Hand-over after the customer visit

The customer is a toy brand that sells only through its own web shop and online marketplaces. They want a programmable humanoid toy robot for children of six and up, 100,000 a year. It goes out by parcel, and most of last year's returns on a similar toy were limbs that came loose or drives that a child had forced. This one must survive being handled while it moves.

What it does: it travels on smooth indoor floors, forward, back and turning, and it must look as if it walks. It swings its arms, talks, plays and records sound, lights its face and chest, and follows a hand held about 100 mm from its chest. It obeys an infrared remote that the customer supplies. A child can also pose the head, body and arms by hand.

Targets:
- At most 350 mm high, 170 mm wide and 110 mm deep with the arms down, to fit their carton.
- At most 550 g, for the postage band.
- 2 m of smooth floor in under 30 s with the legs moving.
- It stands on a 5° slope, facing either way, with the arms in any position.
- It takes a 50 N press on the head, a 0.45 N m twist of head or body, and 10 N at the fingertips in any direction.
- Forcing an arm while it swings must break nothing.
- 20 minutes of mixed play per charge, from any USB-C charger.
- EN 71 and EN IEC 62115. The battery may be reached only with a tool.

Money: the shop price is about €45, so they want it packed at the factory gate for €14. They expect that to limit what we can put inside.

Processes and suppliers are ours to choose.

The designer's answer:

**Walking without balancing**

The word that costs money is "walks". If the robot stands on one foot, the hip carries the weight at half the stance: 5.4 N at the 550 g limit, times 43 mm, is 0.23 N m. That takes a geared servo at each hip, more at knees and ankles, and a balance sensor. Six or more servos do not fit in €14, and a robot that balances falls over in a child's hands. The other extreme, a rigid figure on a wheeled base, is cheap but does not walk.

I go between them. Both feet stay on the floor, on two rollers each. One foot drives while the other holds, so the legs shear past each other. The hips have no motor. Two motors give travel, steering and the walking look.

For this the soles must stay flat. If the shin simply followed the thigh through ±12°, one end of the 49 mm wheelbase would lift by 10 mm. So each leg is a parallelogram: the thigh is one bar, and an acetal link about 15 mm behind it is the other. Shin and foot can then be one body without an ankle joint.

Where the thigh turns matters as much. The obvious place is the middle of the round hip cap, but from there the line to the knee leans 18° forward, and at full stride the legs would differ in height by 7 mm. I put the pivot 15 mm further forward and 4.5 mm higher, nearly plumb over the knee. The difference drops to 0.8 mm: 55.5 mm × (cos 10° − cos 14°). A see-saw rocker in the pelvis sends one thigh back as the other advances, and a spring under each arm of it brings the legs level.

**Does one foot have the push?**

I use a 130-size brushed motor, taken at 0.7 mN m and 8,000 rpm. Pinion, crown gear, step gear and axle gear give 3.5 × 3.6 × 3.6 = 45:1. With 12 % lost in each of three meshes, the axle gets 22 mN m, or 1.7 N at the 25 mm tyre. At full stride the springs (about 1.9 N/mm, 9.2 mm from the pivot) ask 0.8 N of each foot, and rolling about 0.2 N. The motor has enough. Grip is closer: with 72 % of a 4.4 N weight on the two rear rollers and a friction of 0.8, one tyre holds 1.3 N. The tyre is therefore soft TPE, and the floor test comes early. The push of one foot and the hold of the other also twist the robot: 0.8 N over the 91 mm between the tyres is 73 N mm, and the front tyres' side grip resists with only about 1.0 N × 49 mm, or 48. Near full stride it may slew, so softer springs or a shorter stride must be worked out.

The roller turns at 176 rpm, so a driven foot runs at 0.23 m/s. With one foot moving at a time, the body makes half of that.

**Arms that a child may force**

A motor at each shoulder would move the arms independently, but adds a motor, five gears, a motor bridge and a lead. One motor in the torso turns two opposed cranks through 163:1. Each 5 mm crank rocks a 12 mm lever by about ±25°. The shaft's 69 N mm gives 14 N at the crank radius; shared by two rods, that is 82 N mm for each arm. An arm of about 30 g held level needs 16 N mm.

Between lever and arm sits a ring of 12 face teeth under a spring. It should click round at about 0.12 N m, an estimate to be tested, so the gears feel no more than that from a forced arm. The joints set only by hand have greased O-rings for friction.

Sideways there is no clutch, so the spread ends on a stop. A 10 N push at the fingertips, 125 mm from the pivot, puts 189 N on it at a 6.65 mm radius. Two ABS keys, each standing 8 mm free of its shell, would see about 56 MPa. The stop is therefore a 3 × 16 mm steel dowel, seated in both shells. It sees about 210 MPa in bending; its shorter seat bears 13 MPa, and the hub's 2.4 mm web 26 MPa. The pivot post, whose far end is held by its screw, sees about 25 MPa, and the hub's stem about 30 MPa. The dowel's slot lets the arm spread from 11.5° to 81.5°: at 0° the hand would meet the hip.

The three gear trains share one pinion, one crown gear, one step gear and one output gear: 13 gears from four moulds. That is the price aim at work, as are plain bearings everywhere.

**A press on the head**

The neck stands on the collar, the collar on the torso, and the torso on a 24 mm thrust face of the pelvis: 50 N over about 245 mm² is 0.2 MPa. Then each leg takes 25 N. The tyre is 29 mm outboard of the pelvis wall, so the hip sees 730 N mm. I run a single 5 × 60 mm steel dowel through the pelvis into both thighs. The two sides' moments balance within the steel, at 60 MPa, where separate stubs would lever in the plastic. Just outside the rear roller the 2 mm axle sees about 150 MPa: 14 N at the outer seat, 8.3 mm from the hub.

The twist ends on moulded stops. At the neck, 0.45 N m at a 7.4 mm radius is 61 N on 1.7 × 2.2 mm of ABS, or 16 MPa; ABS yields at about 40. At the waist it is 43 N on a larger face.

**Shells and small parts**

At 100,000 a year everything plastic is injection moulded. Limbs, torso and head are ABS halves with walls of mostly 1.6 mm. They part along the limb, so that the same two halves form the bearing and trap the flanged journal inside it. A forearm or the head cannot be pulled off without breaking a shell or tearing out its screws, which answers part of the returns. The arm's hub is held in the torso by a washer-head screw, whose pull-out is to be tested. The shells' screws enter from the back or the inner side. The long walls along the pull have draft, and bosses are cored by their pilot holes.

Most of what slides is acetal: hubs, elbow links, wrist pins, leg links, rocker, cranks and most gears. Knees, waist and neck turn ABS on ABS. The crown gear is PA6. The hands are soft TPE, pressed on barbed pins. Face light and visor are polycarbonate. Axles, crank shaft and hip pins are cold-headed steel with a collar, which stops what is pressed on or keeps the leg in place. The other pins are standard dowels.

**Power, senses and wires**

One 3.7 V, 500 mAh lithium cell holds 1.85 Wh. Three motors at 1 W and another 1 W for light and sound would empty it in 28 minutes. The main board stands behind the chest, with the hand sensor's emitters and receiver looking out of three tubes. A black hood round the receiver keeps stray light from the emitters out. A second board lights the face.

Two wires go down each leg through the hollow waist and the thigh, and four go up the hollow neck. The arms have none. Each motor has a 0.35 A resettable fuse that opens in about a second of stall.

**Putting it together**

Gears drop onto pins that stand upright in the gear lid, and the case closes over them. Each leg closes round its drive and thigh, and slides onto the hip shaft. Speaker, charging socket and cell go into the torso's back, then the gearbox with both arms, the head and the legs. Their leads are plugged into the main board in full view, and the board is screwed to the gearbox. The chest carries no wire and closes last, with six screws. Service goes the same way in reverse; speaker, collar and chest trims are glued and stay.

**Check against the brief**

- Size: met as packed, with the palms inward and the feet side by side. It is then 310 mm high, about 150 mm wide with the arms 11.5° out, and 97 mm deep. Thumbs turned outward make it about 180 mm wide, and a full stride 118 mm deep, so the carton must hold that pose.
- Mass: met by estimate. I budget 450 g, and it may end some 30 g higher.
- 2 m in 30 s: about 17 s at 0.115 m/s, and 87 full steps leave 0.14 s each for pauses. Met on paper; grip to be tested, and the slewing to be cured.
- 5° slope: met by estimate as far as tipping goes. Facing uphill it stands to about 10°, or 7° with both arms straight back. Facing downhill the front rollers stand 35 mm ahead of its centre of mass, so it tips later still. Whether the resting drives keep it from rolling is to be tested.
- 50 N on the head: the sections above hold; the whole robot is to be press-tested.
- 0.45 N m twist: met at both stops.
- 10 N at the fingertips: met by estimate in bending. Wrist pin and elbow link stay under 25 MPa, and acetal bears about 60. With the elbow bent square, 10 N × 73 mm puts 107 N on the swivel's moulded stop, or 28 MPa on ABS. The shoulder's stop holds by the sums above; forcing a swinging arm sideways is to prove it. The pull that the hand's barbs hold is to be tested.
- Forced arm while swinging: to be tested both ways. Sideways the steel dowel bears the 189 N of a 10 N push; along the swing the clutch is there to yield.
- 20 minutes of play: 28 on paper, to be tested. The charging socket has the 5.1 kΩ resistors that a USB-C charger looks for.
- Sound, lights and remote: planned for the two boards, to be tested with the customer's remote. The USB socket carries no data, so programming must go by remote or keys; the customer has yet to confirm that.
- Hand following, turning, the hold of posed joints, parcel knocks, EN 71 and EN IEC 62115: to be tested. The battery is behind screws.
- €14: not costed, which must be done before release. Three motors, shared gears and moulded bearings serve it.

One need is still missed: the feet have no slip clutch, only the fuse, and that spares the motor but not the teeth when a child forces a roller. Each driven roller must get a clutch on its axle that slips above the drive's 22 mN m and below what the teeth bear, which has to be worked out; it goes in the roller's hollow side, so that the output gear stays shared, and takes a little of the €14.

Trade-offs I accept: the heel skid clears the floor by 0.9 mm, so this is a toy for smooth floors. The four pivots of each leg add up to about 2° of play. The arms always swing opposite each other.

Open points, which the model below does not show yet:
- Forced foot drives: holds up release.
- Slewing near full stride: softer springs or a shorter stride, to be worked out.

design.py (build123d, millimetres) builds the pieces and their assembly, and ends with product, the parts list, where each made piece names the folder of its shop programs. Its other words: bodies: what moves as one, the first standing still; joins: how the copies of a body hold; joints: a tree, each at 0 in the pose drawn; stops: copies that meet at the end of a range; loops: pins that close a linkage; couples: gears, screws, belts and cables; followers: pushed along until they touch; rolls: how it runs on the floor; springs: their two ends; cables: drawn only; order: each copy with the way it comes from, and how far; show: about six seconds of the product at work; along: threaded on before the wire is fixed; yearly: how many are made in a year; spec: the ratings, loads, sizes and flows of such a product; drives: what moves each axis; tools: tool points with their payload. Part 1 of 4:

FILE: design.py
"""Programmable humanoid toy robot. x points to its left, y to its back; the floor is z = 0."""

import math
from functools import cache
from itertools import chain, pairwise
from statistics import fmean

from build123d import *


# ---------------------------------------------------------------- sizes
# A shell is lofted through rows (level, corners); a corner is (u, v, radius) in one of these planes.
FRONT = Plane.XZ  # u = x, v = z, levels toward the front
BACK = Plane((0, 0, 0), (-1, 0, 0), (0, 1, 0))
SIDE = Plane.YZ  # u = y, v = z, levels toward the left
SIDES = (SIDE, Plane((0, 0, 0), (0, -1, 0), (-1, 0, 0)))  # levels toward the left, and toward the right
ON_FLOOR = (Align.CENTER, Align.CENTER, Align.MIN)

WALL, DRAFT, PIN_DRAFT, LEAST_DRAFT = 1.6, 1.2, 0.7, 0.55
GAP = 0.1  # between pieces that lie in each other
RUN, PIN_RUN = 0.25, 0.1  # play of a moulded journal, and of a steel pin in a moulded bore
TIGHT, PIN_TIGHT, SOFT_TIGHT = 0.06, 0.02, 0.2  # what is pressed in is this much larger than its hole: in acetal, ABS and TPE
CORD, GROOVE_W, GROOVE_DEEP, RING_PLAY = 1, 1.3, 0.75, 0.2  # an O-ring in each swivel's journal is squeezed by 15 % and gives it its friction
HINGE_RING, HINGE_RING_GAP = (5.5, 1.5), 1.2  # bore and cord of the O-ring that presses a hinge's lug against the far cheek

# Screw posts, for 2.3 mm tapping screws in the shells and 2 mm ones in the fittings
SCREW_D, PILOT_D, PILOT_DEPTH, CLEAR_D, WELL_D, WASHER_D = 2.3, 1.8, 19.5, 2.5, 4.8, 10
BOSS_D, TUBE_D, SPIGOT_D, SPIGOT, HEAD_SEAT = 5, 7.2, 3.8, 0.8, 2.4
SMALL_D, SMALL_PILOT_D, SMALL_CLEAR_D, SMALL_BOSS_D = 2, 1.6, 2.2, 4.2
VISOR_PILOT_D = 1.75  # polycarbonate takes a wider pilot than ABS, or its bosses crack

# Skeleton
LEG_X, HIP_X, HIP, KNEE = 43, 32, (0, 150), (-17, 99)  # the middles of hip cap and knee cap, as (y, z)
PIVOT = (-15, 154.5)  # the thigh turns on a shaft in the hip block's barrel, nearly plumb over the knee, so that both soles stay on the floor in a stride
THIGH = math.dist(HIP, KNEE)
THIGH_PITCH = math.degrees(math.atan2(HIP[0] - KNEE[0], HIP[1] - KNEE[1]))
SHOULDER_X, SHOULDER_Z = 49, 236.3
UPPER_ARM, ELBOW_DROP, FOREARM = 40.5, 11.8, 35.5  # shoulder to cuff, cuff to elbow, elbow to wrist
STRIDE, WAIST_TURN, NECK_TURN, NECK_POSE = 12, 10, 30, 8
SPREAD, SWIVEL, ELBOW, WRIST = (11.5, 81.5), (-90, 90), (0, 90), (-90, 90)
POSE = {1: dict(swing=21, spread=12, swivel=6, elbow=22), -1: dict(swing=-5, spread=11.5, swivel=-7, elbow=21)}  # left and right arm

# Shin and foot: rows of height, front, half width of the front panel, half width, widest line, back
SHIN = [(3, -36, 13, 22.8, 7, 22.6), (42, -36.6, 12.5, 21.6, 4, 20.5), (76, -40.5, 11.5, 18.9, -5, 9.8), (87, -39, 10.5, 17.5, -8, 5), (94, -32.6, 8, 14.5, -10, 0.5)]
TOE = [(3, -69.6, 24.6, 0), (19, -69.2, 24.3, 0), (30, -66.5, 23, -2), (38, -60.5, 18.5, -10), (42, -52, 11.5, -20), (43.2, -44, 5, -28)]  # height, front, half width, back
SOLE_Z, WELT_PLAN = 5, [(2.6, -70.7, 3.2), (12.8, -70.2, 9.2), (25.7, -57.9, 10.3), (24.4, -10, 25), (24.2, 23.4, 19), (1, 24, 10)]
WELT_TOP = [(-80, 0), (35, 0), (35, 16), (3, 16), (-5, 22.3), (-39.5, 22.3), (-47, 13.3), (-80, 13.3)]
WELT_TOE = [(-1, 0), (16, 0), (14.6, 13), (10.6, 17.8), (-1, 18)]
ANKLE, ANKLE_CAP = (-5, 30), [(16.6, 19.5), (16.2, 21.4), (12.2, 25.5), (10.4, 25.5), (9.2, 23.9), (0, 24.2)]  # (radius, level)
CHEEK_R, CHEEK_FACE_R, CHEEK_OUT, CHEEK_SLOT = 12, 9.4, 17, (14.5, 1.6, 0.9, 28)  # slot: length, width, depth, slope
BOOT_SCREWS = [KNEE, (4.5, 56.5), (-37.5, 36.5), (-65.3, 12.6), (14.2, 31)]  # the last, in the heel
SKIDS, SKID = [(-62, 1.5, 0.8), (23.1, 0.9, 0)], (5, 1.6, 0.8)  # (y, height over the floor, length of the rear ramp); half width, length, length of the front ramp. The heel's ends flush with the heel
ROLLER_Y, IDLER_Y, ROLLER_SET, TYRE_D, TYRE_W, RIM_D, TYRE_BORE = 5, -44, 2.5, 25, 13, 20, 19.5  # set: outward from the foot's middle
TYRE_ROOM = 0.85  # between the gear case and the tyre as moulded, which grows by 0.4 a side when it is stretched on its rim
AXLE_D, AXLE, AXLE_SEAT, COLLAR_D, ROLLER_HUB = 2, 38, 16.3, 3, 0.6  # a collar on each shaft stops what is pressed on, and runs in the gear case

# Thigh: built hanging straight from the middle of the hip cap. Cover rows: drop, front, half width, back
THIGH_COVER = [(57.5, -15.8, 11.2, 12.6), (53, -18, 13, 14.6), (47, -19, 14.1, 15.8), (16.5, -19, 14.3, 18.2), (12.2, -14.6, 11.8, 15)]
COVER_X, COVER_SPLAY, COVER_SCREW, STRIP = 29.6, 0.25, (0, -29), (4, 19, -35)  # strip: width, length, middle
COVER_END, COVER_NOTCH = [(-30, -62.5), (30, -37), (30, 0), (-30, 0)], [(-7.2, -15.2, 1.2), (8, -15.2, 1.2), (8, -10, 0), (-7.2, -10, 0)]
HIP_R, HIP_TAIL, HIP_IN, HIP_OUT = 14.5, 6, 17.3, 42.8
HIP_RING = [(13.6, 42), (13.2, 43.4), (11.3, 45.6), (9.6, 45.6), (9, 44.6), (0, 44.8)]
BARREL = (10.2, -8.5, 12.3, 19.5)  # half width, bottom, top, front
KNEE_R, KNEE_W, KNEE_RUN, KNEE_BEVEL = 14, 9, 0.15, (1.5, 2.4)
STEM, STEM_BEND, STEM_W = (-9, 13.4), (15, 39), ((6, 10.2), (8.7, 6))  # front and back; its two bends; its inner and outer width above and below them
HIP_SHAFT_D, HIP_SHAFT, HIP_BOSS, HIP_BOSS_X, HIP_SCREW_SET = 5, 60, (7, 9.4), 16.45, 16  # one dowel runs through the pelvis into both thighs, and takes what bends the legs sideways
LINK_SET, LINK_X, LINK_BAR = (15, -10), (35.9, 39.7), (4.8, 5.6)  # the parallelogram's second bar: its pins from the thigh's, its faces, its width above and at the knee
LINK_BOW, EYE_WALL = [(-1.7, 120), (-6.1, 103), (-6.3, 93.2)], 1.45  # it bows forward to pass inside the knee block
TOP_PIN_X, TOP_PIN_COLLAR, TOP_PIN_GROOVE = (0.8, 40.4), (7, 1.5), (4, 3.3, 4.9)  # its ends; the collar in the hip block; the groove's diameter and flanks
LINK_PIN_D, LINK_PIN, LINK_PIN_SINK, KNEE_POST_D = 3, 16, 5, 5.6  # the lower pin, and how far it stands in the outer shin

# Pelvis: rows of level and the right half of the outline
PELVIS = [(0, [(16.6, 130.5, 5), (16.6, 168.6, 3)]), (15, [(16.2, 130.9, 7), (16.2, 168.2, 4)]), (22.5, [(15, 136, 9), (15, 159.5, 1)])]
PELVIS_SCREWS, PELVIS_PAD_X = [(-10, 164), (10, 164), (0, 137.5)], 13.4  # the side walls are thickened this far in for the steel pins
ROCKER_Y, ROCKER_Z, ROCKER_ARM, ROCKER_BALL_D = 7, 155.2, 19.5, 3.8
ROCKER_T, ROCKER_HUB_D, ROCKER_POST_D, ROCKER_BEAM = 4, 8.4, 5, [(2, 2.6), (12, 2), (16.6, 1.6)]  # the beam's half heights
CENTRING_X, CENTRING_DROP, CENTRING_SPRING = 9.2, 2.6, dict(wire=0.7, outer=7, active_coils=5, free_length=14, fitted_length=11)
WAIST_D, WAIST_BORE, WAIST_RING_Z, WAIST_Z = 16, 12, 171.2, (169.3, 173.1, 176.1)  # thrust face, flange's underside and top
WAIST_FACE_R = 12
WAIST_TAB, WAIST_STOP_T = (8, 12.4), 2.4  # the stop tab's width and reach, and the ribs that it meets

# Torso
TORSO_SEAM = [(15, 169.5, 1), (32.5, 179, 7), (33.5, 213, 12), (35.5, 223, 6), (35.5, 249, 6), (15, 252.5, 14)]
CHEST = [(0, TORSO_SEAM),
         (13, [(13.5, 170, 1), (31.8, 180, 7), (32.6, 213, 12), (34, 223, 6), (33, 245.6, 10), (14, 248.2, 14)]),
         (21.5, [(14.2, 175, 1), (27.5, 183, 5), (28, 212, 12), (28.8, 222, 6), (27, 241, 13), (10, 242.8, 10)]),
         (26.5, [(14.4, 178.2, 0.8), (19.7, 183.3, 2), (20, 211, 8), (20.8, 220, 5), (20.5, 236.5, 11), (7, 237.5, 8)]),
         (28.5, [(14.5, 179.6, 0.6), (16, 183.5, 0.8), (15.8, 210, 5), (15.6, 218, 4), (14.5, 229, 9), (4.5, 229.5, 6)])]
SPINE = [(0, TORSO_SEAM),  # the back
         (12, [(14, 170, 1), (31.8, 180, 7), (32.6, 213, 12), (34, 223, 6), (33.5, 247, 8), (14, 251, 14)]),
         (20, [(14.5, 172.5, 1), (28.5, 181.5, 5), (29, 212, 12), (29.6, 222, 6), (29, 244, 10), (12, 247.5, 10)]),
         (25, [(15, 177, 1), (21, 183, 3), (21.3, 210, 5), (21.6, 220, 4), (21.5, 240, 8), (8, 242.5, 6)])]
CHEST_Y, SPINE_Y = CHEST[-1][0], SPINE[-1][0]
TORSO_SCREWS = [(s * x, z) for x, z in ((16.2, 243.5), (28, 217.5), (14.5, 175.4)) for s in (-1, 1)]
INSERT, INSERT_T, INSERT_REST = [(-18.7, 182, 8), (13.5, 181.5, 7), (13.5, 212.5, 7), (-18.7, 212, 8)], 2.2, (26.2, 201)  # rest: x, z
TUBE_Z, TUBE_PITCH, TUBE_OD, TUBE_BORE, TUBE_MOUTH = 233, 10.5, 8.6, 5.8, (29.6, 30.6, 29.6)
BEZEL_FLANGE, BEZEL_STOP = (22.2, 23.6), TUBE_PITCH + 6.4
HOOD, HOOD_WALL = [(5.8, TUBE_Z - 5.5, 2.2), (5.8, TUBE_Z + 4.3, 2.2)], 1.1  # the right half of the bezel's hood round the gesture receiver and its capacitor
OVAL_Z, OVAL, RING_W = 206.8, (25.8, 36.6), 2.3
MIC_Z, MIC_D, DOTS, DOT_D = 211.2, 2.6, [(0, 206.9), (-1.9, 204.2), (1.9, 204.2)], 2.9
BUTTON_Z, BUTTON_D, KEY_Z, KEY = 199, 6.6, 183.9, (12.4, 5.6)
KEY_TRAVEL, KEY_FLOAT = 0.3, 0.3  # a key lies free between its switch and the wall, so that no tolerance holds it down
BOARD, BOARD_Z, BOARD_Y, BOARD_T = (40, 58), 208.5, 17.6, 1.2  # size, middle, level of its back
BOARD_SCREW_X, BOARD_SCREW_Z, BOARD_TAB = 16.8, (201, 232), (9.4, 11, 2.6)  # it is screwed to tabs of the arm's gear case: their two levels and half height
BOARD_SCREWS, BOARD_PROPS = ([(s * BOARD_SCREW_X, z) for z in heights for s in (-1, 1)] for heights in (BOARD_SCREW_Z, [183]))  # two posts of the chest bear on its foot
BOARD_FACE, SWITCH_H, SWITCH_W = BOARD_Y + BOARD_T, 4.3, 6  # 6 x 6 x 4.3 tactile switches
SERIES = {"PH": dict(pitch=2, width=4.5, ends=1.9, high=6, mated=8, wire=0.9),  # JST PH and XH with 28 AWG wire, Amass XT30 with 20 AWG
          "PH side": dict(pitch=2, width=4.8, ends=1.9, high=7.6, mated=9.6, wire=0.9),
          "XH": dict(pitch=2.5, width=5.75, ends=2.4, high=7, mated=9.8, wire=0.9),
          "XT30": dict(pitch=5, width=5.2, ends=0.2, high=10.7, mated=17, wire=1.6)}
SOCKETS = {"arm motor": ("PH", 2, 16.8, 207.7), "speaker": ("PH", 2, 16.8, 215), "left motor": ("PH side", 2, 14.5, 189.8), "right motor": ("PH side", 2, -14.5, 189.8),
           "USB": ("XH", 2, 16.4, 223.5), "cell": ("XT30", 2, -16.3, 209.7), "face": ("PH", 4, -16.8, 222.3)}  # on the board's back: series, ways, the middle's x and z
CLIP_X, CLIPS = 16, {1: [(-3.5, 229, 1.9, 0), (2, 214.6, 1.9, 90), (3, 224, 1.9, 90)], -1: [(-5, 231, 2.4, 0)]}  # forks on the gear case grip the leads: y, z, gap, turn
SPEAKER_Y, SPEAKER_Z, SPEAKER_D, SPEAKER_T, USB_Z, USB_SCREW_X, USB_FLANGE_Y = 22.2, 226.5, 28, 5, 208.4, 8, 18.4
CELL, CELL_Z, CELL_Y, FOAM = (37.5, 6, 25), 191.8, 20.1, (20, 4, 14)  # a 602535 cell with its protection board: size, middle, level of its back, its pad
COLLAR_PLAN, COLLAR_T, COLLAR_Z = [(15.5, -25.4, 9), (21, 0, 22), (15, 16.5, 10)], 1.3, 254.6
NECK_D, NECK_BORE, NECK_FLANGE_D, NECK_STOP, NECK_RING_Z, NECK_Z = 12, 7, 16.4, 4, 250.8, (246.4, 248.6, 252.9)  # flange's underside and top, top of its seat

# Head: rows of height, front, cheek (x, y), widest line (x, y), nape (x, y)
SKULL = [(255.6, -9, 6.3, -6.5, 8.2, 2, 5.5, 6), (257, -19, 8, -15, 9.6, 3, 6.5, 7.5), (259.4, -23.6, 10.4, -19.2, 11.8, 5, 8.5, 10), (264, -26.2, 13.2, -21.2, 14.5, 7, 11, 14),
         (270, -26.9, 16.2, -21.2, 17.2, 2, 12, 17), (280, -27.2, 19.4, -20.6, 20.4, 2, 14, 21), (292, -27, 21.4, -20.2, 22.2, 3, 13.5, 26.5),
         (300, -25.6, 20, -19.8, 20.8, 2, 12.5, 22.4), (306, -18.5, 13.6, -13.6, 14.6, 1.5, 9, 16), (309.3, -9.5, 6.2, -7, 6.7, 0.5, 4.2, 8), (310, -3.2, 2.2, -2.2, 2.5, 0, 1.7, 2.4)]
SCOOP = [(-5, 265, 2), (40, 250, 1), (40, 293.4, 1), (0.5, 292.6, 6), (-5, 280, 20)]
NAPE_Y, NAPE = -7.2, [(10.4, 262), (10.4, 268), (12.8, 295)]  # the column under the peak
NECK = [(8.9, 255), (8.9, 256.6), (13.9, 260.8), (13.9, 261.9), (6, 266.4)]
HEAD_SEAM = [(0, 240), (0, 262.4), (-7.4, 265), (-7.4, 300), (-4, 306), (0, 310.5), (0, 320)]
FACE, FACE_RING_W, EYE, EYE_Z = [(11, 259.4, 11), (20.2, 297.2, 9), (7, 301, 30)], 1.5, (29, 1.8), 289
FACE_Y, FACE_SCREWS, FACE_BOARD_T, FACE_SOCKET_Z = (11, 12.5, 14.6, 15.8), [(-6, 279), (6, 279)], 1, 279  # levels of the bulkhead's back and front, and of the light's floor
FACE_PRISM, EYE_FOOT, RECEIVER_Z = (4.4, 18.6), (24, 3.4, 17.5), 268  # the rim's foot over the LEDs: width and top; the eye bar's foot: sizes and top

# Arm: built hanging straight
UPPER, CUFF = (10.6, 10, 7), (2.3, 3.6)  # half width, half depth, radius; the cuff's chamfer
UPPER_WAIST = [(-16, 1.8), (-12, 1.6), (-8, 0.9), (-4, 0.2), (0, 0)], 0.8  # its inner side draws in under the shoulder: rows of level and depth; the depth at the cuff
GROOVE_Z, STUD_Z, STUD_D, UPPER_SCREWS = -21.5, -29.5, 7, [(0, 0), (0, -27)]
HUB_R, HUB_X, LUG_R, LUG_W, SPREAD_PIN = 11, (36.15, 38.1), 10.3, 4, (6.65, 3, 16, 5.6)  # stop pin: radius of its way, diameter, length, its posts' diameter
PIVOT_D, SWIVEL_D, WRIST_D, PEG_SEAT, PEG_RING, PEG_FLANGE_T, TAB_W = 5.4, 8, 7, 2.2, 1.1, 3, 3.6
PEG_BORE, PEG_BORE_Z = 3.4, 8.2  # the elbow link's peg is cored along its axis, down to this level
LOWER = [(-FOREARM - 1, 7.8, 7.8, 7.6), (-FOREARM + 3.5, 8.2, 8.8, 7.5), (-14, 9.8, 10.6, 6.5), (0, 10.1, 10.4, 6), (14, 9, 9.8, 5.5)]  # level, half width, half depth, radius
LOWER_TOP = [(-15, -FOREARM, 1), (15, -FOREARM, 1), (15, -2, 3), (6, 11.2, 6), (-15, 3.2, 1)]
LOWER_SCREWS, PAD, PAD_Z, ELBOW_R, ELBOW_W = [(0, 0), (0, -FOREARM + 10.4)], (12, 21.5), -7, 8.2, 4.3
PALM = [(-21.6, 1.6, 2.6, 11.2, 2.4), (-18.5, 1.2, 3.9, 11.8, 3), (-11, 0.4, 5, 11.5, 3.6), (-4, 0, 6, 9.2, 5), (0, 0, 7.1, 7.3, 7)]  # level, middle, half thickness, half width, radius
FINGER, FINGER_R, FINGER_PITCH = [(1.4, -18.5), (-0.4, -27), (-6, -32.8), (-12, -35.2)], (3.1, 3, 2.85, 2.4), 5.7  # joints as (x, z)
THUMB, THUMB_R = [(-0.2, -7, -6.6), (-2.6, -17, -12.6), (-5, -17.6, -18.6), (-7, -17, -23.6)], (3.7, 3.3, 3.1, 2.6)
BLADE, BARB, BARB_Z = (3.8, 10.4, 15), (0.35, 7.2, 2), (-5, -10)  # the wrist pin's blade, and the barbs on its faces

# Drives. Gears of module 0.5; levels count from the motor's axis along the gear pins
MODULE, BACKLASH, SHIFT = 0.5, 0.1, 0.35
MOTOR_TEETH, CROWN_TEETH, PINION_TEETH, WHEEL_TEETH = 8, 28, 10, 36
CROWN_RATIO, STEP_RATIO, CENTRES = CROWN_TEETH / MOTOR_TEETH, WHEEL_TEETH / PINION_TEETH, MODULE * (PINION_TEETH + WHEEL_TEETH) / 2
CROWN_BACK, WHEEL_LEVEL, WHEEL_W, STAGE, GEAR_LONG, GEAR_PIN_D = 3.9, 4.5, 2, 2.7, 5.2, 2
OUTPUT_W, OUTPUT_LONG, BEARING_RUN = 3, 5.4, 0.12
GATE_SET, GATE_POCKET_D, GATE_SINK = 5, 2.4, 0.6  # a wheel's pin gate lies in a pocket, so that its stub stays under the face that runs on the case
MOTOR, MOTOR_SET, PINION_SET, PINION_LONG = (20, 15, 25), 13.5, 4.4, 4.4  # a 130 motor; its face from the crown's axis; its pinion from its face
CASE_WALL, CASE_SEAM, CASE_FLOOR, CASE_SCREW = 1.3, 4.2, -7.6, (8.5, 10.7)
FOOT_CASE, ARM_CASE = dict(crown=2 * CENTRES, lid=10.2, pin=16), dict(crown=CENTRES, lid=15.5, pin=20)  # the crown's axis from the output; the lid's inside; the crown's pin
STEP_PIN, STEP_PIN_FOOT, PIN_SINK = 10, 3.2, 0.3
FOOT_LEAN, FOOT_SET, CASE_PEG, CASE_PEG_D = 24, 4.75 - ROLLER_SET, 45, 4.6  # the foot's gear case leans forward; its motor lies this far off the foot's middle
CRANK_Z, CRANK_SET, CRANK_R, CRANK_X, CRANK_SHAFT, CRANK_SQUARE = 189.5, 3.7, 5, (17.8, 21.3), 42, 1.5
EAR_X, EAR_Z, EAR_Y = 17, 218.5, 9
ROD, ROD_X, ROD_PIN_D, LEVER, LEVER_X, SLEEVE_SEAT, ROD_SCREW, ROD_WASHER_D = 45.5, (21.5, 24), 4, 12, (28.2, 30.3), 31.6, 5, 5.6
SLEEVE_D, SLEEVE_END, STEM_D, STEM_END, CLUTCH_TEETH, CLUTCH_RISE = 14, 35, 7.6, 21.2, 12, 1.1
CLUTCH_SPRING = dict(wire=0.9, outer=9.6, active_coils=3, free_length=9.5, fitted_length=LEVER_X[0] - STEM_END)
MOTOR_RPM, MOTOR_TORQUE, MOTOR_STALL, STAGE_YIELD = 8000, 0.0007, 0.003, 0.88  # at 3.7 V, N m
STALL_KEPT = 0.84  # of the stall current, behind the bridge and the motor's fuse

# ---------------------------------------------------------------- lofts and moulded features


def both(half):
    """A whole outline from its right half."""
    return [*half, *((-u, v, r) for u, v, r in reversed(half))]


def ridged(front, back, half):
    """The same with a ridge at each end of its middle line, where the seam runs."""
    return [(0, front, 0), *half, (0, back, 0), *both(half)[len(half):]]


def mirrored(rows):
    return [(level, both(half)) for level, half in rows]


def outline(corners, level=0):
    """A closed spline round corners (u, v, radius), listed anticlockwise."""
    poles = []
    for a, b in zip(corners, [*corners[1:], corners[0]]):
        p, q = Vector(a[0], a[1], level), Vector(b[0], b[1], level)
        run = (q - p).length
        room = min(1, 0.92 * run / (a[2] + b[2]) / 0.55)
        near, far = 0.55 * a[2] * room / run, 0.55 * b[2] * room / run
        free = 1 - near - far
        poles += [p + (q - p) * t for t in (near, near + min(1.5 * near, free / 3), 1 - far - min(1.5 * far, free / 3), 1 - far)]
    edges = []
    for first, last in pairwise(4 * round(k * len(corners) / 4) + 1 for k in range(5)):  # in quarters, which meet without a crease
        a, b, *between, c, d = (poles[k % len(poles)] for k in range(first - 1, last + 2))
        run = [(a + b * 4 + between[0]) / 6, (b * 2 + between[0]) / 3, *between, (c * 2 + between[-1]) / 3, (between[-1] + c * 4 + d) / 6]
        edges.append(Edge.make_bspline(run, [first] * 3 + list(range(first, last + 1)) + [last] * 3, 3))
    return Wire(edges)


def filleted(corners, level=0):
    """The same outline in straight lines and arcs, for bodies with creases."""
    points = [Vector(u, v, level) for u, v, _ in corners]
    sides = [q - p for p, q in pairwise([*points, points[0]])]
    turns = [sides[k - 1].get_angle(sides[k]) for k in range(len(sides))]
    wanted = [corner[2] * tan(turn / 2) for corner, turn in zip(corners, turns)]
    fits = [min(1, 0.97 * side.length / (a + b or 1e-6)) for side, (a, b) in zip(sides, pairwise([*wanted, wanted[0]]))]
    arcs = []
    for k, p in enumerate(points):
        back = wanted[k] * min(fits[k - 1], fits[k])
        arcs.append((p - sides[k - 1].normalized() * back, sides[k - 1], p + sides[k].normalized() * back) if corners[k][2] else (p, None, p))
    edges = []
    for (start, way, end), following in pairwise([*arcs, arcs[0]]):
        if way is not None:
            edges.append(Edge.make_tangent_arc(start, way, end))
        edges.append(Edge.make_line(end, following[0]))
    return Wire(edges)


def normals(corners):
    return [Vector(b[1] - a[1], a[0] - b[0]).normalized() for a, b in zip(corners, [*corners[1:], corners[0]])]


def inset(corners, by):
    """The outline with its sides moved inward: by one distance, or by one for each side."""
    by = by if isinstance(by, list) else [by] * len(corners)
    out, ways = [], normals(corners)
    for k, (u, v, r) in enumerate(corners):
        a, b, mean = ways[k - 1], ways[k], (by[k - 1] + by[k]) / 2
        step = (a + b) * (mean / (1 + a.dot(b))) + (b - a) * ((by[k] - by[k - 1]) / 2 / max(1 - a.dot(b), 0.25))
        out.append((u - step.X, v - step.Y, r and max(r - mean * a.cross(b).Z, 0.4)))
    return out


def hollowed(rows, wall, shut):
    """The rows of the room behind a wall. The first row stays open unless it is shut."""
    out, last = [], len(rows) - 1
    for k, (level, corners) in enumerate(rows):
        (low, below), (high, above) = rows[max(k - 1, 0)], rows[min(k + 1, last)]
        gain = [Vector(b[0] - a[0], b[1] - a[1]) for a, b in zip(below, above)]
        leans = [math.atan2(-way.dot(gain[i] + gain[(i + 1) % len(gain)]) / 2, high - low) for i, way in enumerate(normals(corners))]
        drop = wall * sum(map(math.sin, leans)) / len(leans)
        drop = {0: -wall, last: wall}.get(k, drop)
        sides = [wall * min(max((1 - drop / wall * math.sin(a)) / math.cos(a), 0.3), 2.5) for a in leans]
        out.append((level - drop, inset(corners, sides)) if k or shut else (level, inset(corners, wall)))
    return out


def flowing(rows):
    """More rows, on curves that pass through the given ones and never overshoot them; they lie closest at the ends."""
    flat = [(level, *chain(*corners)) for level, corners in rows]
    steps = [math.hypot(b[0] - a[0], fmean(math.dist(p[:2], q[:2]) for p, q in zip(a[1], b[1]))) for a, b in pairwise(rows)]
    rates = [[(v - u) / h for u, v in zip(a, b)] for (a, b), h in zip(pairwise(flat), steps)]
    slopes = [rates[0], *([2 * p * q / (p + q) if p * q > 0 else 0 for p, q in zip(a, b)] for a, b in pairwise(rates)), rates[-1]]
    out = [rows[0]]
    for k, h in enumerate(steps):
        count = 8 if k in (0, len(steps) - 1) else max(2, round(h / 4))
        for t in ((i + 1) / count for i in range(count)):
            r = [(1 + 2 * t) * (1 - t) ** 2 * a + t * (1 - t) ** 2 * h * p + t * t * (3 - 2 * t) * b + t * t * (t - 1) * h * q
                 for a, b, p, q in zip(flat[k], flat[k + 1], slopes[k], slopes[k + 1])]
            out.append((r[0], list(zip(r[1::3], r[2::3], r[3::3]))))
    return out


def body(rows, wall=0, at=Plane.XY, shut=True, creased=False):
    """A loft through rows (level, corners), or with wall the room inside it."""
    rows = hollowed(rows, wall, shut) if wall else rows
    if creased:
        return at * Solid.make_loft([filleted(corners, level) for level, corners in rows], ruled=True)
    return at * Solid.make_loft([outline(corners, level) for level, corners in flowing(rows)])


def pad(corners, low, high, at=Plane.XY, draft=DRAFT):
    """A rounded outline raised from low to high, and narrowing that way."""
    if not draft:
        return at * Solid.extrude(Face(filleted(corners, low)), (0, 0, high - low))
    return body([(low, corners), (high, inset(corners, abs(high - low) * tan(draft)))], at=at, creased=True)


def slab(points, low, high, at=Plane.XY, draft=0):
    """The same with sharp corners."""
    return pad([(u, v, 0) for u, v in points], low, high, at, draft)


def rib(u0, u1, v0, v1, low, high, at=Plane.XY, draft=DRAFT):
    """A block that has these sizes at high, and widens toward its root at low."""
    return slab([(u0, v0), (u1, v0), (u1, v1), (u0, v1)], high, low, at, -draft)


def turned(profile, at=Plane.XY, spot=(0, 0)):
    """A profile of (radius, level) revolved about the plane's normal through spot."""
    face = Face(Wire.make_polygon([(r, 0, z) for r, z in profile]))
    return at * Pos(*spot) * Rot(0, 0, 37) * Solid.revolve(face, 360, Axis.Z)


def post(d, low, high, at=Plane.XY, spot=(0, 0), draft=PIN_DRAFT, lead=0):
    """A round post or hole, d across at high, which widens toward low; lead chamfers its tip."""
    tip = [(d / 2, high - math.copysign(lead, high - low)), (d / 2 - lead, high)] if lead else [(d / 2, high)]
    return turned([(0, low), (d / 2 + abs(high - low) * tan(draft), low), *tip, (0, high)], at, spot)


def slot(span, r, level, spot=(0, 0), turn=0):
    """A round-ended outline with its centres span apart."""
    a = span / 2
    return Pos(*spot, level) * Rot(0, 0, turn) * Wire([Edge.make_line((-a, -r), (a, -r)), Edge.make_three_point_arc((a, -r), (a + r, 0), (a, r)),
                                                      Edge.make_line((a, r), (-a, r)), Edge.make_three_point_arc((-a, r), (-a - r, 0), (-a, -r))])


def oval(width, height, low, high, at=Plane.XY, spot=(0, 0), draft=DRAFT, turn=0):
    """A round-ended bar that has these sizes at high, and widens toward low."""
    rings = ((low, abs(high - low) * tan(draft)), (high, 0))
    return at * Solid.make_loft([slot(abs(width - height), min(width, height) / 2 + more, level, spot, turn + 90 * (height > width)) for level, more in rings], ruled=True)


def tan(degrees):
    return math.tan(math.radians(degrees))


def polar(radius, degrees, centre=(0, 0)):
    return centre[0] + radius * math.cos(math.radians(degrees)), centre[1] + radius * math.sin(math.radians(degrees))


def ball(d, centre):
    return Pos(*centre) * Rot(20, 35, 0) * Solid.make_sphere(d / 2)


def arc_slot(radius, width, middle, sweep, low, high, at=Plane.XY, spot=(0, 0)):
    """The way of a pin of that width, at radius, through sweep degrees each side of middle."""
    with BuildSketch(mode=Mode.PRIVATE) as way:
        SlotArc(Edge.make_circle(radius, start_angle=middle - sweep, end_angle=middle + sweep), width)
    return at * Pos(*spot, low) * Solid.extrude(way.sketch.face(), (0, 0, high - low))


def boss(at, spot, far, seam=0, d=BOSS_D):
    """The post that takes a screw's thread; it stands from the wall at far to the seam."""
    return post(d, far, seam, at, spot)


def spigot(at, spot, far, seam=0):
    """The boss's tip, which reaches past the seam and locates the other half."""
    way = math.copysign(1, far - seam)
    return post(SPIGOT_D, seam + way, seam - way * SPIGOT, at, spot, lead=0.3)


def bore(d, mouth, end, at=Plane.XY, spot=(0, 0)):
    """A cored hole, d across at its mouth, with the least draft."""
    return post(d, end, mouth, at, spot, -LEAST_DRAFT)


def pin_lead(d, mouth, way, at=Plane.XY, spot=(0, 0), deep=0.4):
    """The lead-in of a pin's hole, which runs from its mouth toward way."""
    return turned([(0, mouth - way * 0.1), (d / 2 + deep + 0.1, mouth - way * 0.1), (d / 2 - 0.1, mouth + way * (deep + 0.1)), (0, mouth + way * (deep + 0.1))], at, spot)


def pilot(at, spot, far, seam=0):
    """It goes on past the screw's tip and cores the post down to the wall, as far as a core pin can reach."""
    way = math.copysign(1, far - seam)
    return bore(PILOT_D + 0.05, seam - way, seam + way * min(abs(far - seam), PILOT_DEPTH), at, spot)


def well(at, spot, far, seam=0):
    """In the other half: the spigot's recess, the screw's hole and the well that its head goes down."""
    way, deep = math.copysign(1, far - seam), abs(far - seam)
    steps = [(0, -1), (SPIGOT_D / 2 + GAP, -1), (SPIGOT_D / 2 + GAP, SPIGOT + GAP), (CLEAR_D / 2, SPIGOT + GAP), (CLEAR_D / 2, HEAD_SEAT),
             (WELL_D / 2, HEAD_SEAT), (WELL_D / 2 + deep * tan(PIN_DRAFT), deep), (0, deep)]
    return turned([(r, seam + way * z) for r, z in steps], at, spot)


def under(skin, at, spot, way=1, depth=2.4):
    """The level that lies depth under the skin at spot."""
    hits = skin.find_intersection_points(Axis(at.from_local_coords(spot), at.z_dir))
    return way * (max(way * at.to_local_coords(point).Z for point, _ in hits) - depth)


def beyond(at, level=0, way=1):
    """All that lies past a level of the plane."""
    return slab([(-400, -400), (400, -400), (400, 400), (-400, 400)], level, level + way * 200, at)


def roof(z, x=0):
    """All that lies under a ridge along y, which gives a level top its draft."""
    return slab([(x - 60, z - 200), (x + 60, z - 200), (x + 60, z - 60 * tan(PIN_DRAFT)), (x, z), (x - 60, z - 60 * tan(PIN_DRAFT))], -100, 100, FRONT)


def waisted(d, reach, at):
    """A hole that both halves of a mould form, d across where they meet."""
    return turned([(0, -reach), (d / 2 + reach * tan(LEAST_DRAFT), -reach), (d / 2, 0), (d / 2 + reach * tan(LEAST_DRAFT), reach), (0, reach)], at)


def ring_groove(d, z):
    """The room of an O-ring in a journal of diameter d on the z axis."""
    floor, half = d / 2 - GROOVE_DEEP, GROOVE_W / 2
    return turned([(floor, z - half), (d / 2 + 0.5, z - half - 0.06), (d / 2 + 0.5, z + half + 0.06), (floor, z + half)])


def other_hand(piece):
    return mirror(piece, Plane.YZ)


# ---------------------------------------------------------------- shin and foot
# Both halves are built on the +x side of the leg's middle.

TOP_PIN, KNEE_PIN = ((y + LINK_SET[0], z + LINK_SET[1]) for y, z in (PIVOT, KNEE))
FORK = KNEE_W + 0.2
AXLES = [(y, TYRE_D / 2) for y in (ROLLER_Y, IDLER_Y)]
CASE_SPOT = polar(CASE_PEG, 90 + FOOT_LEAN, AXLES[0])
CASE_BACK, CASE_LID = CASE_WALL - CASE_FLOOR - FOOT_SET, CASE_WALL + FOOT_CASE["lid"] + FOOT_SET  # how far the gear case reaches outward and inward


def sole(wall=0):
    """All that lies under the sole, which rises from the seam for draft."""
    z = SOLE_Z + wall
    return slab([(-40, -10), (40, -10), (40, z + 40 * tan(PIN_DRAFT)), (-40, z - 40 * tan(PIN_DRAFT))], -100, 100, FRONT)


@cache
def boot_body(wall=0):
    """Shin, toe cap, ankle cap and knee cheek; with wall, the room inside them."""
    shin = [(z, both([(2, front, 4), (panel, front + 2, 2.2), (w, front + 13, 12), (w, mid, 14), (0.7 * w, back - 0.7, 0.6 * w), (1.5, back, 3)]))
            for z, front, panel, w, mid, back in SHIN]
    toe = [(z, both([(w / 10, front, w / 8), (w / 2, front + w / 50, 0.36 * w), (w, front + w / 2, 0.4 * w), (w - 1, back, w / 2)])) for z, front, w, back in TOE]
    cap, cheek = ANKLE_CAP, [(CHEEK_R + 0.15, FORK - 2), (CHEEK_R, 12.6), (CHEEK_FACE_R, CHEEK_OUT), (0, CHEEK_OUT)]
    if wall:
        cap = [(r - wall, x - wall) for r, x in cap[:2]] + [(cap[2][0], cap[-1][1] - wall - 0.2), (0, cap[-1][1] - wall)]
        cheek = [(CHEEK_R - wall, FORK - 2), (CHEEK_R - wall - 0.1, 11.4), (7.8 - wall, CHEEK_OUT - 1.4 * wall), (0, CHEEK_OUT - 1.4 * wall)]
    with BuildPart() as boot:
        add(body(shin, wall) & roof(SHIN[-1][0] - wall - 0.1, -1))
        add(body(toe, wall) & roof(TOE[-1][0] - wall - 0.05, -1))
        add(turned([(0, 12), (cap[0][0], 12), *cap], SIDE, ANKLE))
        add(turned([(0, FORK - 2), *cheek], SIDE, KNEE))
        if not wall:
            welt = Solid.extrude(Face(outline(both(WELT_PLAN), 3)), (0, 0, 23)) & (slab(WELT_TOP, 0, 30, SIDE, DRAFT) + slab(WELT_TOE, 55, 80, FRONT))
            add(welt - post(2 * cap[2][0] - 1, 20, 30, SIDE, ANKLE, draft=0))
            add(rib(KNEE[0] + KNEE_R + 2, KNEE[0] + KNEE_R + 3.6, 90.5, KNEE[1], -1, KNEE_W + 1, SIDE))
        add(sole(wall), mode=Mode.SUBTRACT)
        add(beyond(SIDE), mode=Mode.INTERSECT)
    return boot.part


def knee_fork(more=0):
    return post(2 * (KNEE_R + 0.4 + more), -1, FORK + more, SIDE, KNEE)


def link_window(more=0):
    """In the inner half: the room of the link's eye, and its way up into the knee."""
    (y, z), deep = KNEE_PIN, LEG_X - LINK_X[0] + GAP + more
    way = [(y - 6, z, 0), (y + 2.4, z + 1.8, 0), (y + 0.85, z + 4.2, 0), (y + 0.85, z + 12, 0), (y - 6, z + 12, 0)]
    return [post(LINK_PIN_D + 2 * (EYE_WALL + 0.35 + more), -1, deep, SIDE, KNEE_PIN), pad(inset(way, -more), -1, deep, SIDE, LEAST_DRAFT)]


def roller_windows(side, more=0):
    """In the outer (1) or inner (-1) half's sole; the gear case shares the inner rear one."""
    widths = [TYRE_W / 2 + ROLLER_SET + 1.6 if side > 0 else CASE_LID + 0.5, TYRE_W / 2 + side * ROLLER_SET + 1.6]
    return [rib(y - 12 - more, y + 12 + more, 0, SOLE_Z + 2.6, -1, wide + more, SIDE) for (y, _), wide in zip(AXLES, widths)]


@cache
def boot_blank():
    """The solid half with the skids, the knee's fork and the slot in the knee cap."""
    width, length, ramp = SKID
    skid = lambda low, rear: [(-length / 2, low), (length / 2, low), (length / 2 + rear, SOLE_Z + 0.5), (-length / 2 - ramp, SOLE_Z + 0.5)]
    slot_long, slot_wide, slot_deep, slope = CHEEK_SLOT
    with BuildPart() as half:
        add(boot_body())
        add([slab([(y + u, z) for u, z in skid(height, rear)], 0, width, SIDE, DRAFT) for y, height, rear in SKIDS])
        add([knee_fork(), oval(slot_long, slot_wide, CHEEK_OUT + 1, CHEEK_OUT - slot_deep, SIDE, KNEE, turn=slope)], mode=Mode.SUBTRACT)
    return half.part


def boot_half(side, posts):
    """The blank hollowed round these posts and the axle seats, with the rollers' windows, its half of the knee journal and the post of the link's pin."""
    seats = [post(5, 30, AXLE_SEAT, SIDE, spot) for spot in AXLES]
    knee = [post(TUBE_D + 0.8, 20, FORK - 1, SIDE, KNEE), post(KNEE_POST_D, 20, -1, SIDE, KNEE_PIN)]
    socket = [(0, AXLE_SEAT - 0.5), (1.9, AXLE_SEAT - 0.5), (AXLE_D / 2 + GAP, AXLE_SEAT + 0.3), (AXLE_D / 2 + GAP, AXLE / 2 + 0.15), (0, AXLE / 2 + 0.15)]
    with BuildPart() as half:
        add(boot_blank())
        add(boot_body(WALL).cut(*posts, *seats, *knee), mode=Mode.SUBTRACT)
        add(boss(SIDE, KNEE, FORK + 1, d=TUBE_D))
        add([turned(socket, SIDE, spot) for spot in AXLES], mode=Mode.SUBTRACT)
        add(roller_windows(side), mode=Mode.SUBTRACT)
    return half.part


@cache
def make_left_outer_shin():
    posts = [*(boss(SIDE, spot, 30) for spot in BOOT_SCREWS[1:]), post(CASE_PEG_D, 30, CASE_BACK + GAP, SIDE, CASE_SPOT, lead=0.3)]
    with BuildPart() as shell:
        add(boot_half(1, posts))
        add([spigot(SIDE, spot, 30) for spot in BOOT_SCREWS])
        add(post(KNEE_POST_D - 0.3, 1, LINK_X[1] + GAP - LEG_X, SIDE, KNEE_PIN))
        add(post(LINK_PIN_D - PIN_TIGHT, -LINK_PIN, LINK_PIN_SINK, SIDE, KNEE_PIN, draft=0), mode=Mode.SUBTRACT)
        add([pin_lead(LINK_PIN_D, LINK_X[1] + GAP - LEG_X, 1, SIDE, KNEE_PIN), bore(2.4, 0, under(boot_body(), SIDE, KNEE_PIN), SIDE, KNEE_PIN)], mode=Mode.SUBTRACT)
        add([pilot(SIDE, spot, max(under(boot_body(), SIDE, spot), 6.6)) for spot in BOOT_SCREWS], mode=Mode.SUBTRACT)
        add(post(2.2, 0, under(boot_body(), SIDE, CASE_SPOT), SIDE, CASE_SPOT), mode=Mode.SUBTRACT)
    return shell.part


@cache
def make_right_inner_shin():
    posts = [*(boss(SIDE, spot, 30, d=TUBE_D) for spot in BOOT_SCREWS[1:]), post(CASE_PEG_D, 30, CASE_LID + GAP, SIDE, CASE_SPOT, lead=0.3)]
    with BuildPart() as shell:
        add(boot_half(-1, posts))
        add([well(SIDE, spot, 30) for spot in BOOT_SCREWS], mode=Mode.SUBTRACT)
        add([*link_window(), post(LINK_PIN_D + 0.03, 0, LINK_PIN - LINK_PIN_SINK + 0.3, SIDE, KNEE_PIN, draft=0)], mode=Mode.SUBTRACT)
        add(pin_lead(LINK_PIN_D, LEG_X - LINK_X[0] + GAP, 1, SIDE, KNEE_PIN), mode=Mode.SUBTRACT)
    return shell.part


def make_right_outer_shin():
    return other_hand(make_left_outer_shin())


def make_left_inner_shin():
    return other_hand(make_right_inner_shin())


@cache
def make_roller():
    with BuildPart() as roller:
        with BuildSketch(Plane.XZ):
            half, rim = TYRE_W / 2, RIM_D / 2
            upper = [(AXLE_D / 2 + 0.2, half + ROLLER_HUB), (2.6, half + ROLLER_HUB), (2.75, 0.9), (rim - 1.6, 0.9), (rim - 1.45, half), (rim - 0.4, half), (rim, half - 0.4)]
            grip = (AXLE_D - TIGHT) / 2
            Polygon((grip, half + 0.3), *upper, (rim + 0.1, 0), *((r, -z) for r, z in reversed(upper)), (grip, -half - 0.3), align=None)
        revolve()
    return roller.part


@cache
def make_tyre():
    with BuildPart() as tyre:
        with BuildSketch(Plane.XZ) as section:
            half, lean = TYRE_W / 2, TYRE_W / 2 * tan(PIN_DRAFT)
            Polygon((TYRE_BORE / 2 - lean, 0), (TYRE_BORE / 2, -half), (TYRE_D / 2 - lean, -half), (TYRE_D / 2, 0), (TYRE_D / 2 - lean, half), (TYRE_BORE / 2, half), align=None)
            fillet(section.vertices().group_by(Axis.X)[-2], 1.2)
        revolve()
    return tyre.part


def shaft_profile(d, low, high, collar=None):
    """(radius, level) round a pin with pointed ends; the collar is (diameter, from, to)."""
    r, point = d / 2, 0.1 * d + 0.1
    ring = [(r, collar[1]), (collar[0] / 2, collar[1]), (collar[0] / 2, collar[2]), (r, collar[2])] if collar else []
    return [(0, low), (r - point, low), (r, low + point), *ring, (r, high - point), (r - point, high), (0, high)]


def shaft(profile):
    with BuildPart() as pin:
        with BuildSketch(Plane.XZ):
            Polygon(*profile, align=None)
        revolve()
    return pin.part


FOOT_OUTPUT = FOOT_CASE["lid"] - 0.3  # the level of the axle gear's face
AXLE_COLLAR = (COLLAR_D, OUTPUT_LONG - FOOT_OUTPUT - FOOT_SET, ROLLER_SET - TYRE_W / 2 - ROLLER_HUB)
AXLE_PROFILE = shaft_profile(AXLE_D, -AXLE / 2, AXLE / 2, AXLE_COLLAR)


def make_axle():
    """The gear is pressed on from one end and the roller from the other, each up to the collar."""
    return shaft(AXLE_PROFILE)


# ---------------------------------------------------------------- thigh
# Built hanging straight down from the middle of the hip cap, at the left leg's x.

AFT = THIGH_PITCH  # the direction that is level and points aft when the robot stands
THIGH_KNEE = (0, -THIGH)
HIP_SCREW, HIP_SCREW_TIE = (polar(HIP_SCREW_SET + more, AFT - 8) for more in (0, 2.4))
HIP_BORE_X = (HIP_BOSS_X + HIP_X) / 2  # the shaft's bore is narrowest here, where its two core pins meet
COVER_SEAM = LINK_X[0] - 0.4  # where the posts of the cover's screw meet; the thick one ends short of the link


def in_thigh(y, z):
    """Where a spot of the standing robot lies in the hanging thigh."""
    return polar(math.dist((y, z), HIP), AFT + math.degrees(math.atan2(z - HIP[1], y - HIP[0])))


THIGH_PIVOT = in_thigh(*PIVOT)


def core_path():
    """The core's seam as (x, level), from over the hip to under the knee."""
    return [(HIP_X, 40), (HIP_X, -STEM_BEND[0]), (LEG_X, -STEM_BEND[1]), (LEG_X, -THIGH - 40)]


def cover_x(drop):
    return COVER_X + COVER_SPLAY * drop


def cover_path():
    return [(cover_x(drop), -drop) for drop in (-40, 100)]


def beside(path, way):
    """All that lies outside (1) or inside (-1) a seam."""
    return slab([*path, (way * 200, path[-1][1]), (way * 200, path[0][1])], -100, 100, FRONT)

@cache
def core_body(wall=0):
    """Hip block, stem and knee block; with wall, the room inside them."""
    (front, back), (above, below) = STEM, STEM_W
    stem = [(-drop, inset([(x, front, 0), (x + outer, front + 0.2, 2.6), (x + outer, back - 0.2, 2.6), (x, back, 0), (x - inner, back - 0.2, 2.6), (x - inner, front + 0.2, 2.6)], wall))
            for drop, x, (inner, outer) in ((THIGH - 5, LEG_X, below), (STEM_BEND[1], LEG_X, below), (STEM_BEND[0], HIP_X, above), (6, HIP_X, above))]
    w, low, high, front = BARREL
    barrel = inset([(HIP_X + u, v, r) for u, v, r in [(w, low, w), (w, high - 0.3, 2.5), (0, high, 0), (-w, high - 0.3, 2.5), (-w, low, w)]], wall)
    nose = [(HIP_X - 20, 0), (HIP_X - 20, wall - front + 0.45), (HIP_X, wall - front), (HIP_X + 20, wall - front + 0.45), (HIP_X + 20, 0)]
    drum = [(HIP_IN + wall, 0.35), (HIP_X, 0), (HIP_OUT - 1.4 - wall / 2, 0.25), (HIP_OUT - wall, 1.4 - wall / 2)]
    knee = [(0, wall - KNEE_W), (KNEE_R - 0.6 * wall - KNEE_BEVEL[0], wall - KNEE_W), (KNEE_R - wall - 0.2, 0.4 * wall - KNEE_W + KNEE_BEVEL[1]), (KNEE_R - wall, 0)]
    with BuildPart() as core:
        add(SIDE * Solid.make_loft([slot(HIP_TAIL, HIP_R - wall - less, x, polar(HIP_TAIL / 2, AFT), AFT) for x, less in drum], ruled=True))
        add(pad(barrel, 2, front + 1, FRONT, draft=0) & slab(nose, -30, 30))
        add(body(stem, creased=True))
        add(turned([(r, LEG_X + x) for r, x in [*knee, *((r, -x) for r, x in knee[-2::-1])]], SIDE, THIGH_KNEE))
        if not wall:
            add(turned([(0, HIP_RING[0][1]), *HIP_RING], SIDE))
            add(oval(*HIP_BOSS, HIP_X - w + 3, HIP_BOSS_X, SIDE, THIGH_PIVOT, PIN_DRAFT))
            shield = [(HIP_X + u, v, r) for u, v, r in both([(6.8, low + 3, 6.6), (6.8, high - 3.4, 2)])]
            add(pad(shield, front - 1, front + 1, FRONT, draft=8) & Pos(0, -0.8) * slab(nose, -30, 30))
            add(post(6.6, front, front + 2, FRONT, (HIP_X, 1.4), draft=8) & Pos(0, -1.7) * slab(nose, -30, 30))
    return core.part


def cable_slot(more=0):
    return arc_slot(KNEE_R - 1, 4 + 2 * more, AFT - 100, 12, LEG_X - 2.2 - more, LEG_X + 2.2 + more, SIDE, THIGH_KNEE)


def link_slot(more=0):
    """In the inner half: the link leaves the knee block at its back."""
    corners = [(*in_thigh(y, z), 0) for y, z in ((-12.5, 82), (5, 82), (5, 107), (5, 116), (-5, 116), (-11.5, 100))]
    return pad(inset(corners, -more), LEG_X + 1, LINK_X[0] - 0.2 - more, SIDE, LEAST_DRAFT)


def ball_channel(more=0, low=HIP_IN - 1):
    """In the inner half's face: the rocker's ball slides in from behind."""
    long, wide = 22, ROCKER_BALL_D + 0.15 + 2 * more
    return oval(long + 2 * more, wide, low, ROCKER_ARM + ROCKER_BALL_D / 2 + 0.3 + more, SIDE, in_thigh(ROCKER_Y - 3 + long / 2, ROCKER_Z), LEAST_DRAFT, AFT)


def core_openings(way):
    """What passes the core's wall on the outer (1) or inner (-1) side. The ends of the link pin's slot stop the stride."""
    cuts = [post(TUBE_D + KNEE_RUN, LEG_X + way * 15, LEG_X, SIDE, THIGH_KNEE), post(TUBE_D + 1, COVER_SEAM - way * 10, COVER_SEAM + way * 15, SIDE, COVER_SCREW), cable_slot()]
    if way < 0:
        reach, toward, play = math.hypot(*LINK_SET), AFT + math.degrees(math.atan2(*LINK_SET[::-1])), 0.2
        cuts += [arc_slot(reach, HIP_SHAFT_D + 2 * play, toward, STRIDE - math.degrees(play / reach), HIP_IN - 1, HIP_IN + 3, SIDE, THIGH_PIVOT),
                 arc_slot(9.2, 3.6, AFT + 10, STRIDE + 1, HIP_IN - 1, HIP_IN + 3, SIDE, THIGH_PIVOT), ball_channel(), link_slot(),
                 waisted(HIP_SHAFT_D + PIN_RUN / 2, 9, SIDE.offset(HIP_BORE_X).shift_origin((HIP_BORE_X, *THIGH_PIVOT))), pin_lead(HIP_SHAFT_D + PIN_RUN, HIP_BOSS_X, 1, SIDE, THIGH_PIVOT, 0.3)]
    return cuts


@cache
def make_left_outer_core():
    """A blade reaches into the other half's bore, and stops the hip shaft's end."""
    posts = [boss(SIDE, HIP_SCREW, 50, HIP_X), boss(SIDE, HIP_SCREW_TIE, 50, HIP_X, 3.6), post(10.4, 60, LEG_X + 4, SIDE, THIGH_KNEE)]
    with BuildPart() as half:
        add(core_body())
        add(core_body(WALL).cut(*posts), mode=Mode.SUBTRACT)
        add(beside(core_path(), 1), mode=Mode.INTERSECT)
        add([spigot(SIDE, HIP_SCREW, 50, HIP_X), oval(4, 1.2, HIP_X + 9, HIP_SHAFT / 2 + 0.15, SIDE, THIGH_PIVOT, PIN_DRAFT)])
        add([pilot(SIDE, HIP_SCREW, HIP_X + 8, HIP_X), *core_openings(1)], mode=Mode.SUBTRACT)
    return half.part


@cache
def make_left_inner_core():
    posts = [boss(SIDE, HIP_SCREW, 10, HIP_X, TUBE_D), post(10.4, 20, LEG_X - 4, SIDE, THIGH_KNEE), oval(HIP_BOSS[0] + 0.8, HIP_BOSS[1], 10, HIP_X + 1, SIDE, THIGH_PIVOT, PIN_DRAFT),
             ball_channel(1.3, 10)]
    with BuildPart() as half:
        add(core_body())
        add(core_body(WALL).cut(*posts), mode=Mode.SUBTRACT)
        add(beside(core_path(), -1), mode=Mode.INTERSECT)
        add([well(SIDE, HIP_SCREW, 10, HIP_X), *core_openings(-1)], mode=Mode.SUBTRACT)
    return half.part


@cache
def cover_body(wall=0):
    rows = [(-drop, [(cover_x(drop) + u, v, r) for u, v, r in ridged(front, back, [(0.58 * w, front + 0.4, 3), (w, front + 6.5, 9), (w, back - 0.4, 8.5)])])
            for drop, front, w, back in THIGH_COVER]
    top = THIGH_COVER[-1][0] + wall + 0.02
    return body(rows, wall, creased=True) & roof(-top, cover_x(top))


def hip_notch(way, more=0):
    return pad(inset(COVER_NOTCH, -more), HIP_X + way * 20, HIP_X - way * 3, SIDE, PIN_DRAFT)


def cover_half(way, posts):
    width, length, middle = STRIP
    strip = Pos(cover_x(-middle), 0, middle) * Rot(0, -math.degrees(math.atan(COVER_SPLAY)), 0) * oval(width, length, 18.4, 19.6, FRONT, draft=10)
    ribs = [rib(-6, 9, z - 0.6, z + 0.6, cover_x(-z) + way * 20, cover_x(-z) + way, SIDE, PIN_DRAFT) for z in (-20, -36.5)]
    with BuildPart() as half:
        add(cover_body())
        add(strip)
        add(cover_body(WALL).cut(*ribs), mode=Mode.SUBTRACT)
        add(slab(COVER_END, 38 - way * 15, 38 + way * 30, SIDE, PIN_DRAFT), mode=Mode.INTERSECT)
        add(beside(cover_path(), way), mode=Mode.INTERSECT)
        add([core_body(-GAP), post(2 * CHEEK_R + 1, LEG_X + way * 25, LEG_X - way * 10, SIDE, THIGH_KNEE)], mode=Mode.SUBTRACT)
        add(hip_notch(way), mode=Mode.SUBTRACT)
        add(posts)
    return half.part


@cache
def make_left_outer_thigh():
    with BuildPart() as half:
        add(cover_half(1, [boss(SIDE, COVER_SCREW, COVER_SEAM + 14.8, COVER_SEAM) & cover_body(WALL / 2)]))
        add(spigot(SIDE, COVER_SCREW, 60, COVER_SEAM))
        add(pilot(SIDE, COVER_SCREW, COVER_SEAM + 13.4, COVER_SEAM), mode=Mode.SUBTRACT)
    return half.part


@cache
def make_left_inner_thigh():
    with BuildPart() as half:
        add(cover_half(-1, [boss(SIDE, COVER_SCREW, COVER_SEAM - 16, COVER_SEAM, TUBE_D) & cover_body(WALL / 2)]))
        add(well(SIDE, COVER_SCREW, 10, COVER_SEAM), mode=Mode.SUBTRACT)
    return half.part


def make_right_outer_core():
    return other_hand(make_left_outer_core())


def make_right_inner_core():
    return other_hand(make_left_inner_core())


def make_right_outer_thigh():
    return other_hand(make_left_outer_thigh())


def make_right_inner_thigh():
    return other_hand(make_left_inner_thigh())


@cache
def make_leg_link():
    """A flat bar; its origin is the upper pin, in the middle of its thickness."""
    way = [Vector(spot) - Vector(TOP_PIN) for spot in (TOP_PIN, *LINK_BOW, KNEE_PIN)]
    thin, thick = LINK_BAR
    with BuildPart() as link:
        with BuildSketch():
            for (a, b), wide in zip(pairwise(way), (thin, thin + 0.2, thick, thick - 0.4)):
                SlotCenterPoint((a + b) / 2, b, wide)
            for spot, pin in ((way[0], HIP_SHAFT_D), (way[-1], LINK_PIN_D)):
                with Locations(spot):
                    Circle(pin / 2 + EYE_WALL)
                    Circle((pin + PIN_RUN) / 2, mode=Mode.SUBTRACT)
        extrude(amount=(LINK_X[1] - LINK_X[0]) / 2, both=True)
    return link.part


TOP_PIN_PROFILE = shaft_profile(HIP_SHAFT_D, *TOP_PIN_X, (TOP_PIN_COLLAR[0], HIP_IN + WALL + GAP, HIP_IN + WALL + GAP + TOP_PIN_COLLAR[1]))


def make_hip_pin():
    """The link's upper pin. Its collar lies inside the hip block and its groove in the pelvis, so it keeps the leg on the shaft. Its origin is in the robot's middle."""
    d, low, high = TOP_PIN_GROOVE
    with BuildPart() as pin:
        add(shaft(TOP_PIN_PROFILE))
        with BuildSketch(Plane.XY.offset(low)):
            Circle(HIP_SHAFT_D)
            Circle(d / 2, mode=Mode.SUBTRACT)
        extrude(amount=high - low, mode=Mode.SUBTRACT)
    return pin.part


# ---------------------------------------------------------------- pelvis

ROCKER_FACE = ROCKER_Y - ROCKER_T / 2 - 0.3  # the end of its post
SPRING_FOOT = ROCKER_Z - CENTRING_DROP - CENTRING_SPRING["fitted_length"]


def each_side(x0, x1, z0, z1, low, high, at, draft=LEAST_DRAFT):
    """A rib and its mirror image."""
    return [rib(*sorted((s * x0, s * x1)), z0, z1, low, high, at, draft) for s in (-1, 1)]


def pelvis_windows(at, more=0):
    """Notches in the side walls: the front's for the motors' leads, the back's for the rocker."""
    z, half, deep = (156, 2.2, 8.5) if at is FRONT else (ROCKER_Z, 5.9, ROCKER_Y + ROCKER_T / 2 + 0.5)
    return each_side(PELVIS_PAD_X - 0.5, 20, z - half - more, z + half + more, -1, deep + more, at)


def pelvis_half(at, posts, pin_rib):
    """One half, with its share of the waist's journal and thrust face, and of the hip pins' seats. The inner seat reaches out to pin_rib."""
    rows, (face, flange, top), z = mirrored(PELVIS), WAIST_Z, TOP_PIN[1]
    ribs = [*each_side(PELVIS_PAD_X, 20, z - 4.4, z + 4.4, 25, -1, at), *each_side(1.2, pin_rib, z - 5, z + 4.2, 25, -1, at)]
    ribs += [rib(x - 1.5, x + 1.5, level, 170, 25, -1, at, LEAST_DRAFT) for x, level in PELVIS_SCREWS[:2]]
    journal = [(0, face - 1.7), (WAIST_FACE_R, face - 1.7), (WAIST_FACE_R, face - 0.05), (WAIST_D / 2, face), (WAIST_D / 2, flange), (WAIST_D / 2 + 2, flange + 0.05), (WAIST_D / 2 + 2, top - 0.2), (0, top)]
    groove, low, _ = TOP_PIN_GROOVE
    seat = [(0, 0), (HIP_SHAFT_D / 2, 0), (HIP_SHAFT_D / 2, low + 0.05), (groove / 2 + GAP, low + 0.05), (groove / 2 + GAP, 8), (HIP_SHAFT_D / 2, 8), (HIP_SHAFT_D / 2, 20), (0, 20)]
    with BuildPart() as half:
        add(body(rows, at=at, creased=True))
        add(body(rows, WALL, at, shut=False, creased=True).cut(*ribs, *posts), mode=Mode.SUBTRACT)
        add((turned(journal) - ring_groove(WAIST_D, WAIST_RING_Z)) & beyond(at))
        add([post(WAIST_BORE, face - 3.1, top + 1, draft=0), *pelvis_windows(at)], mode=Mode.SUBTRACT)
        add([turned(seat, side, (0, z)) for side in SIDES], mode=Mode.SUBTRACT)
    return half.part
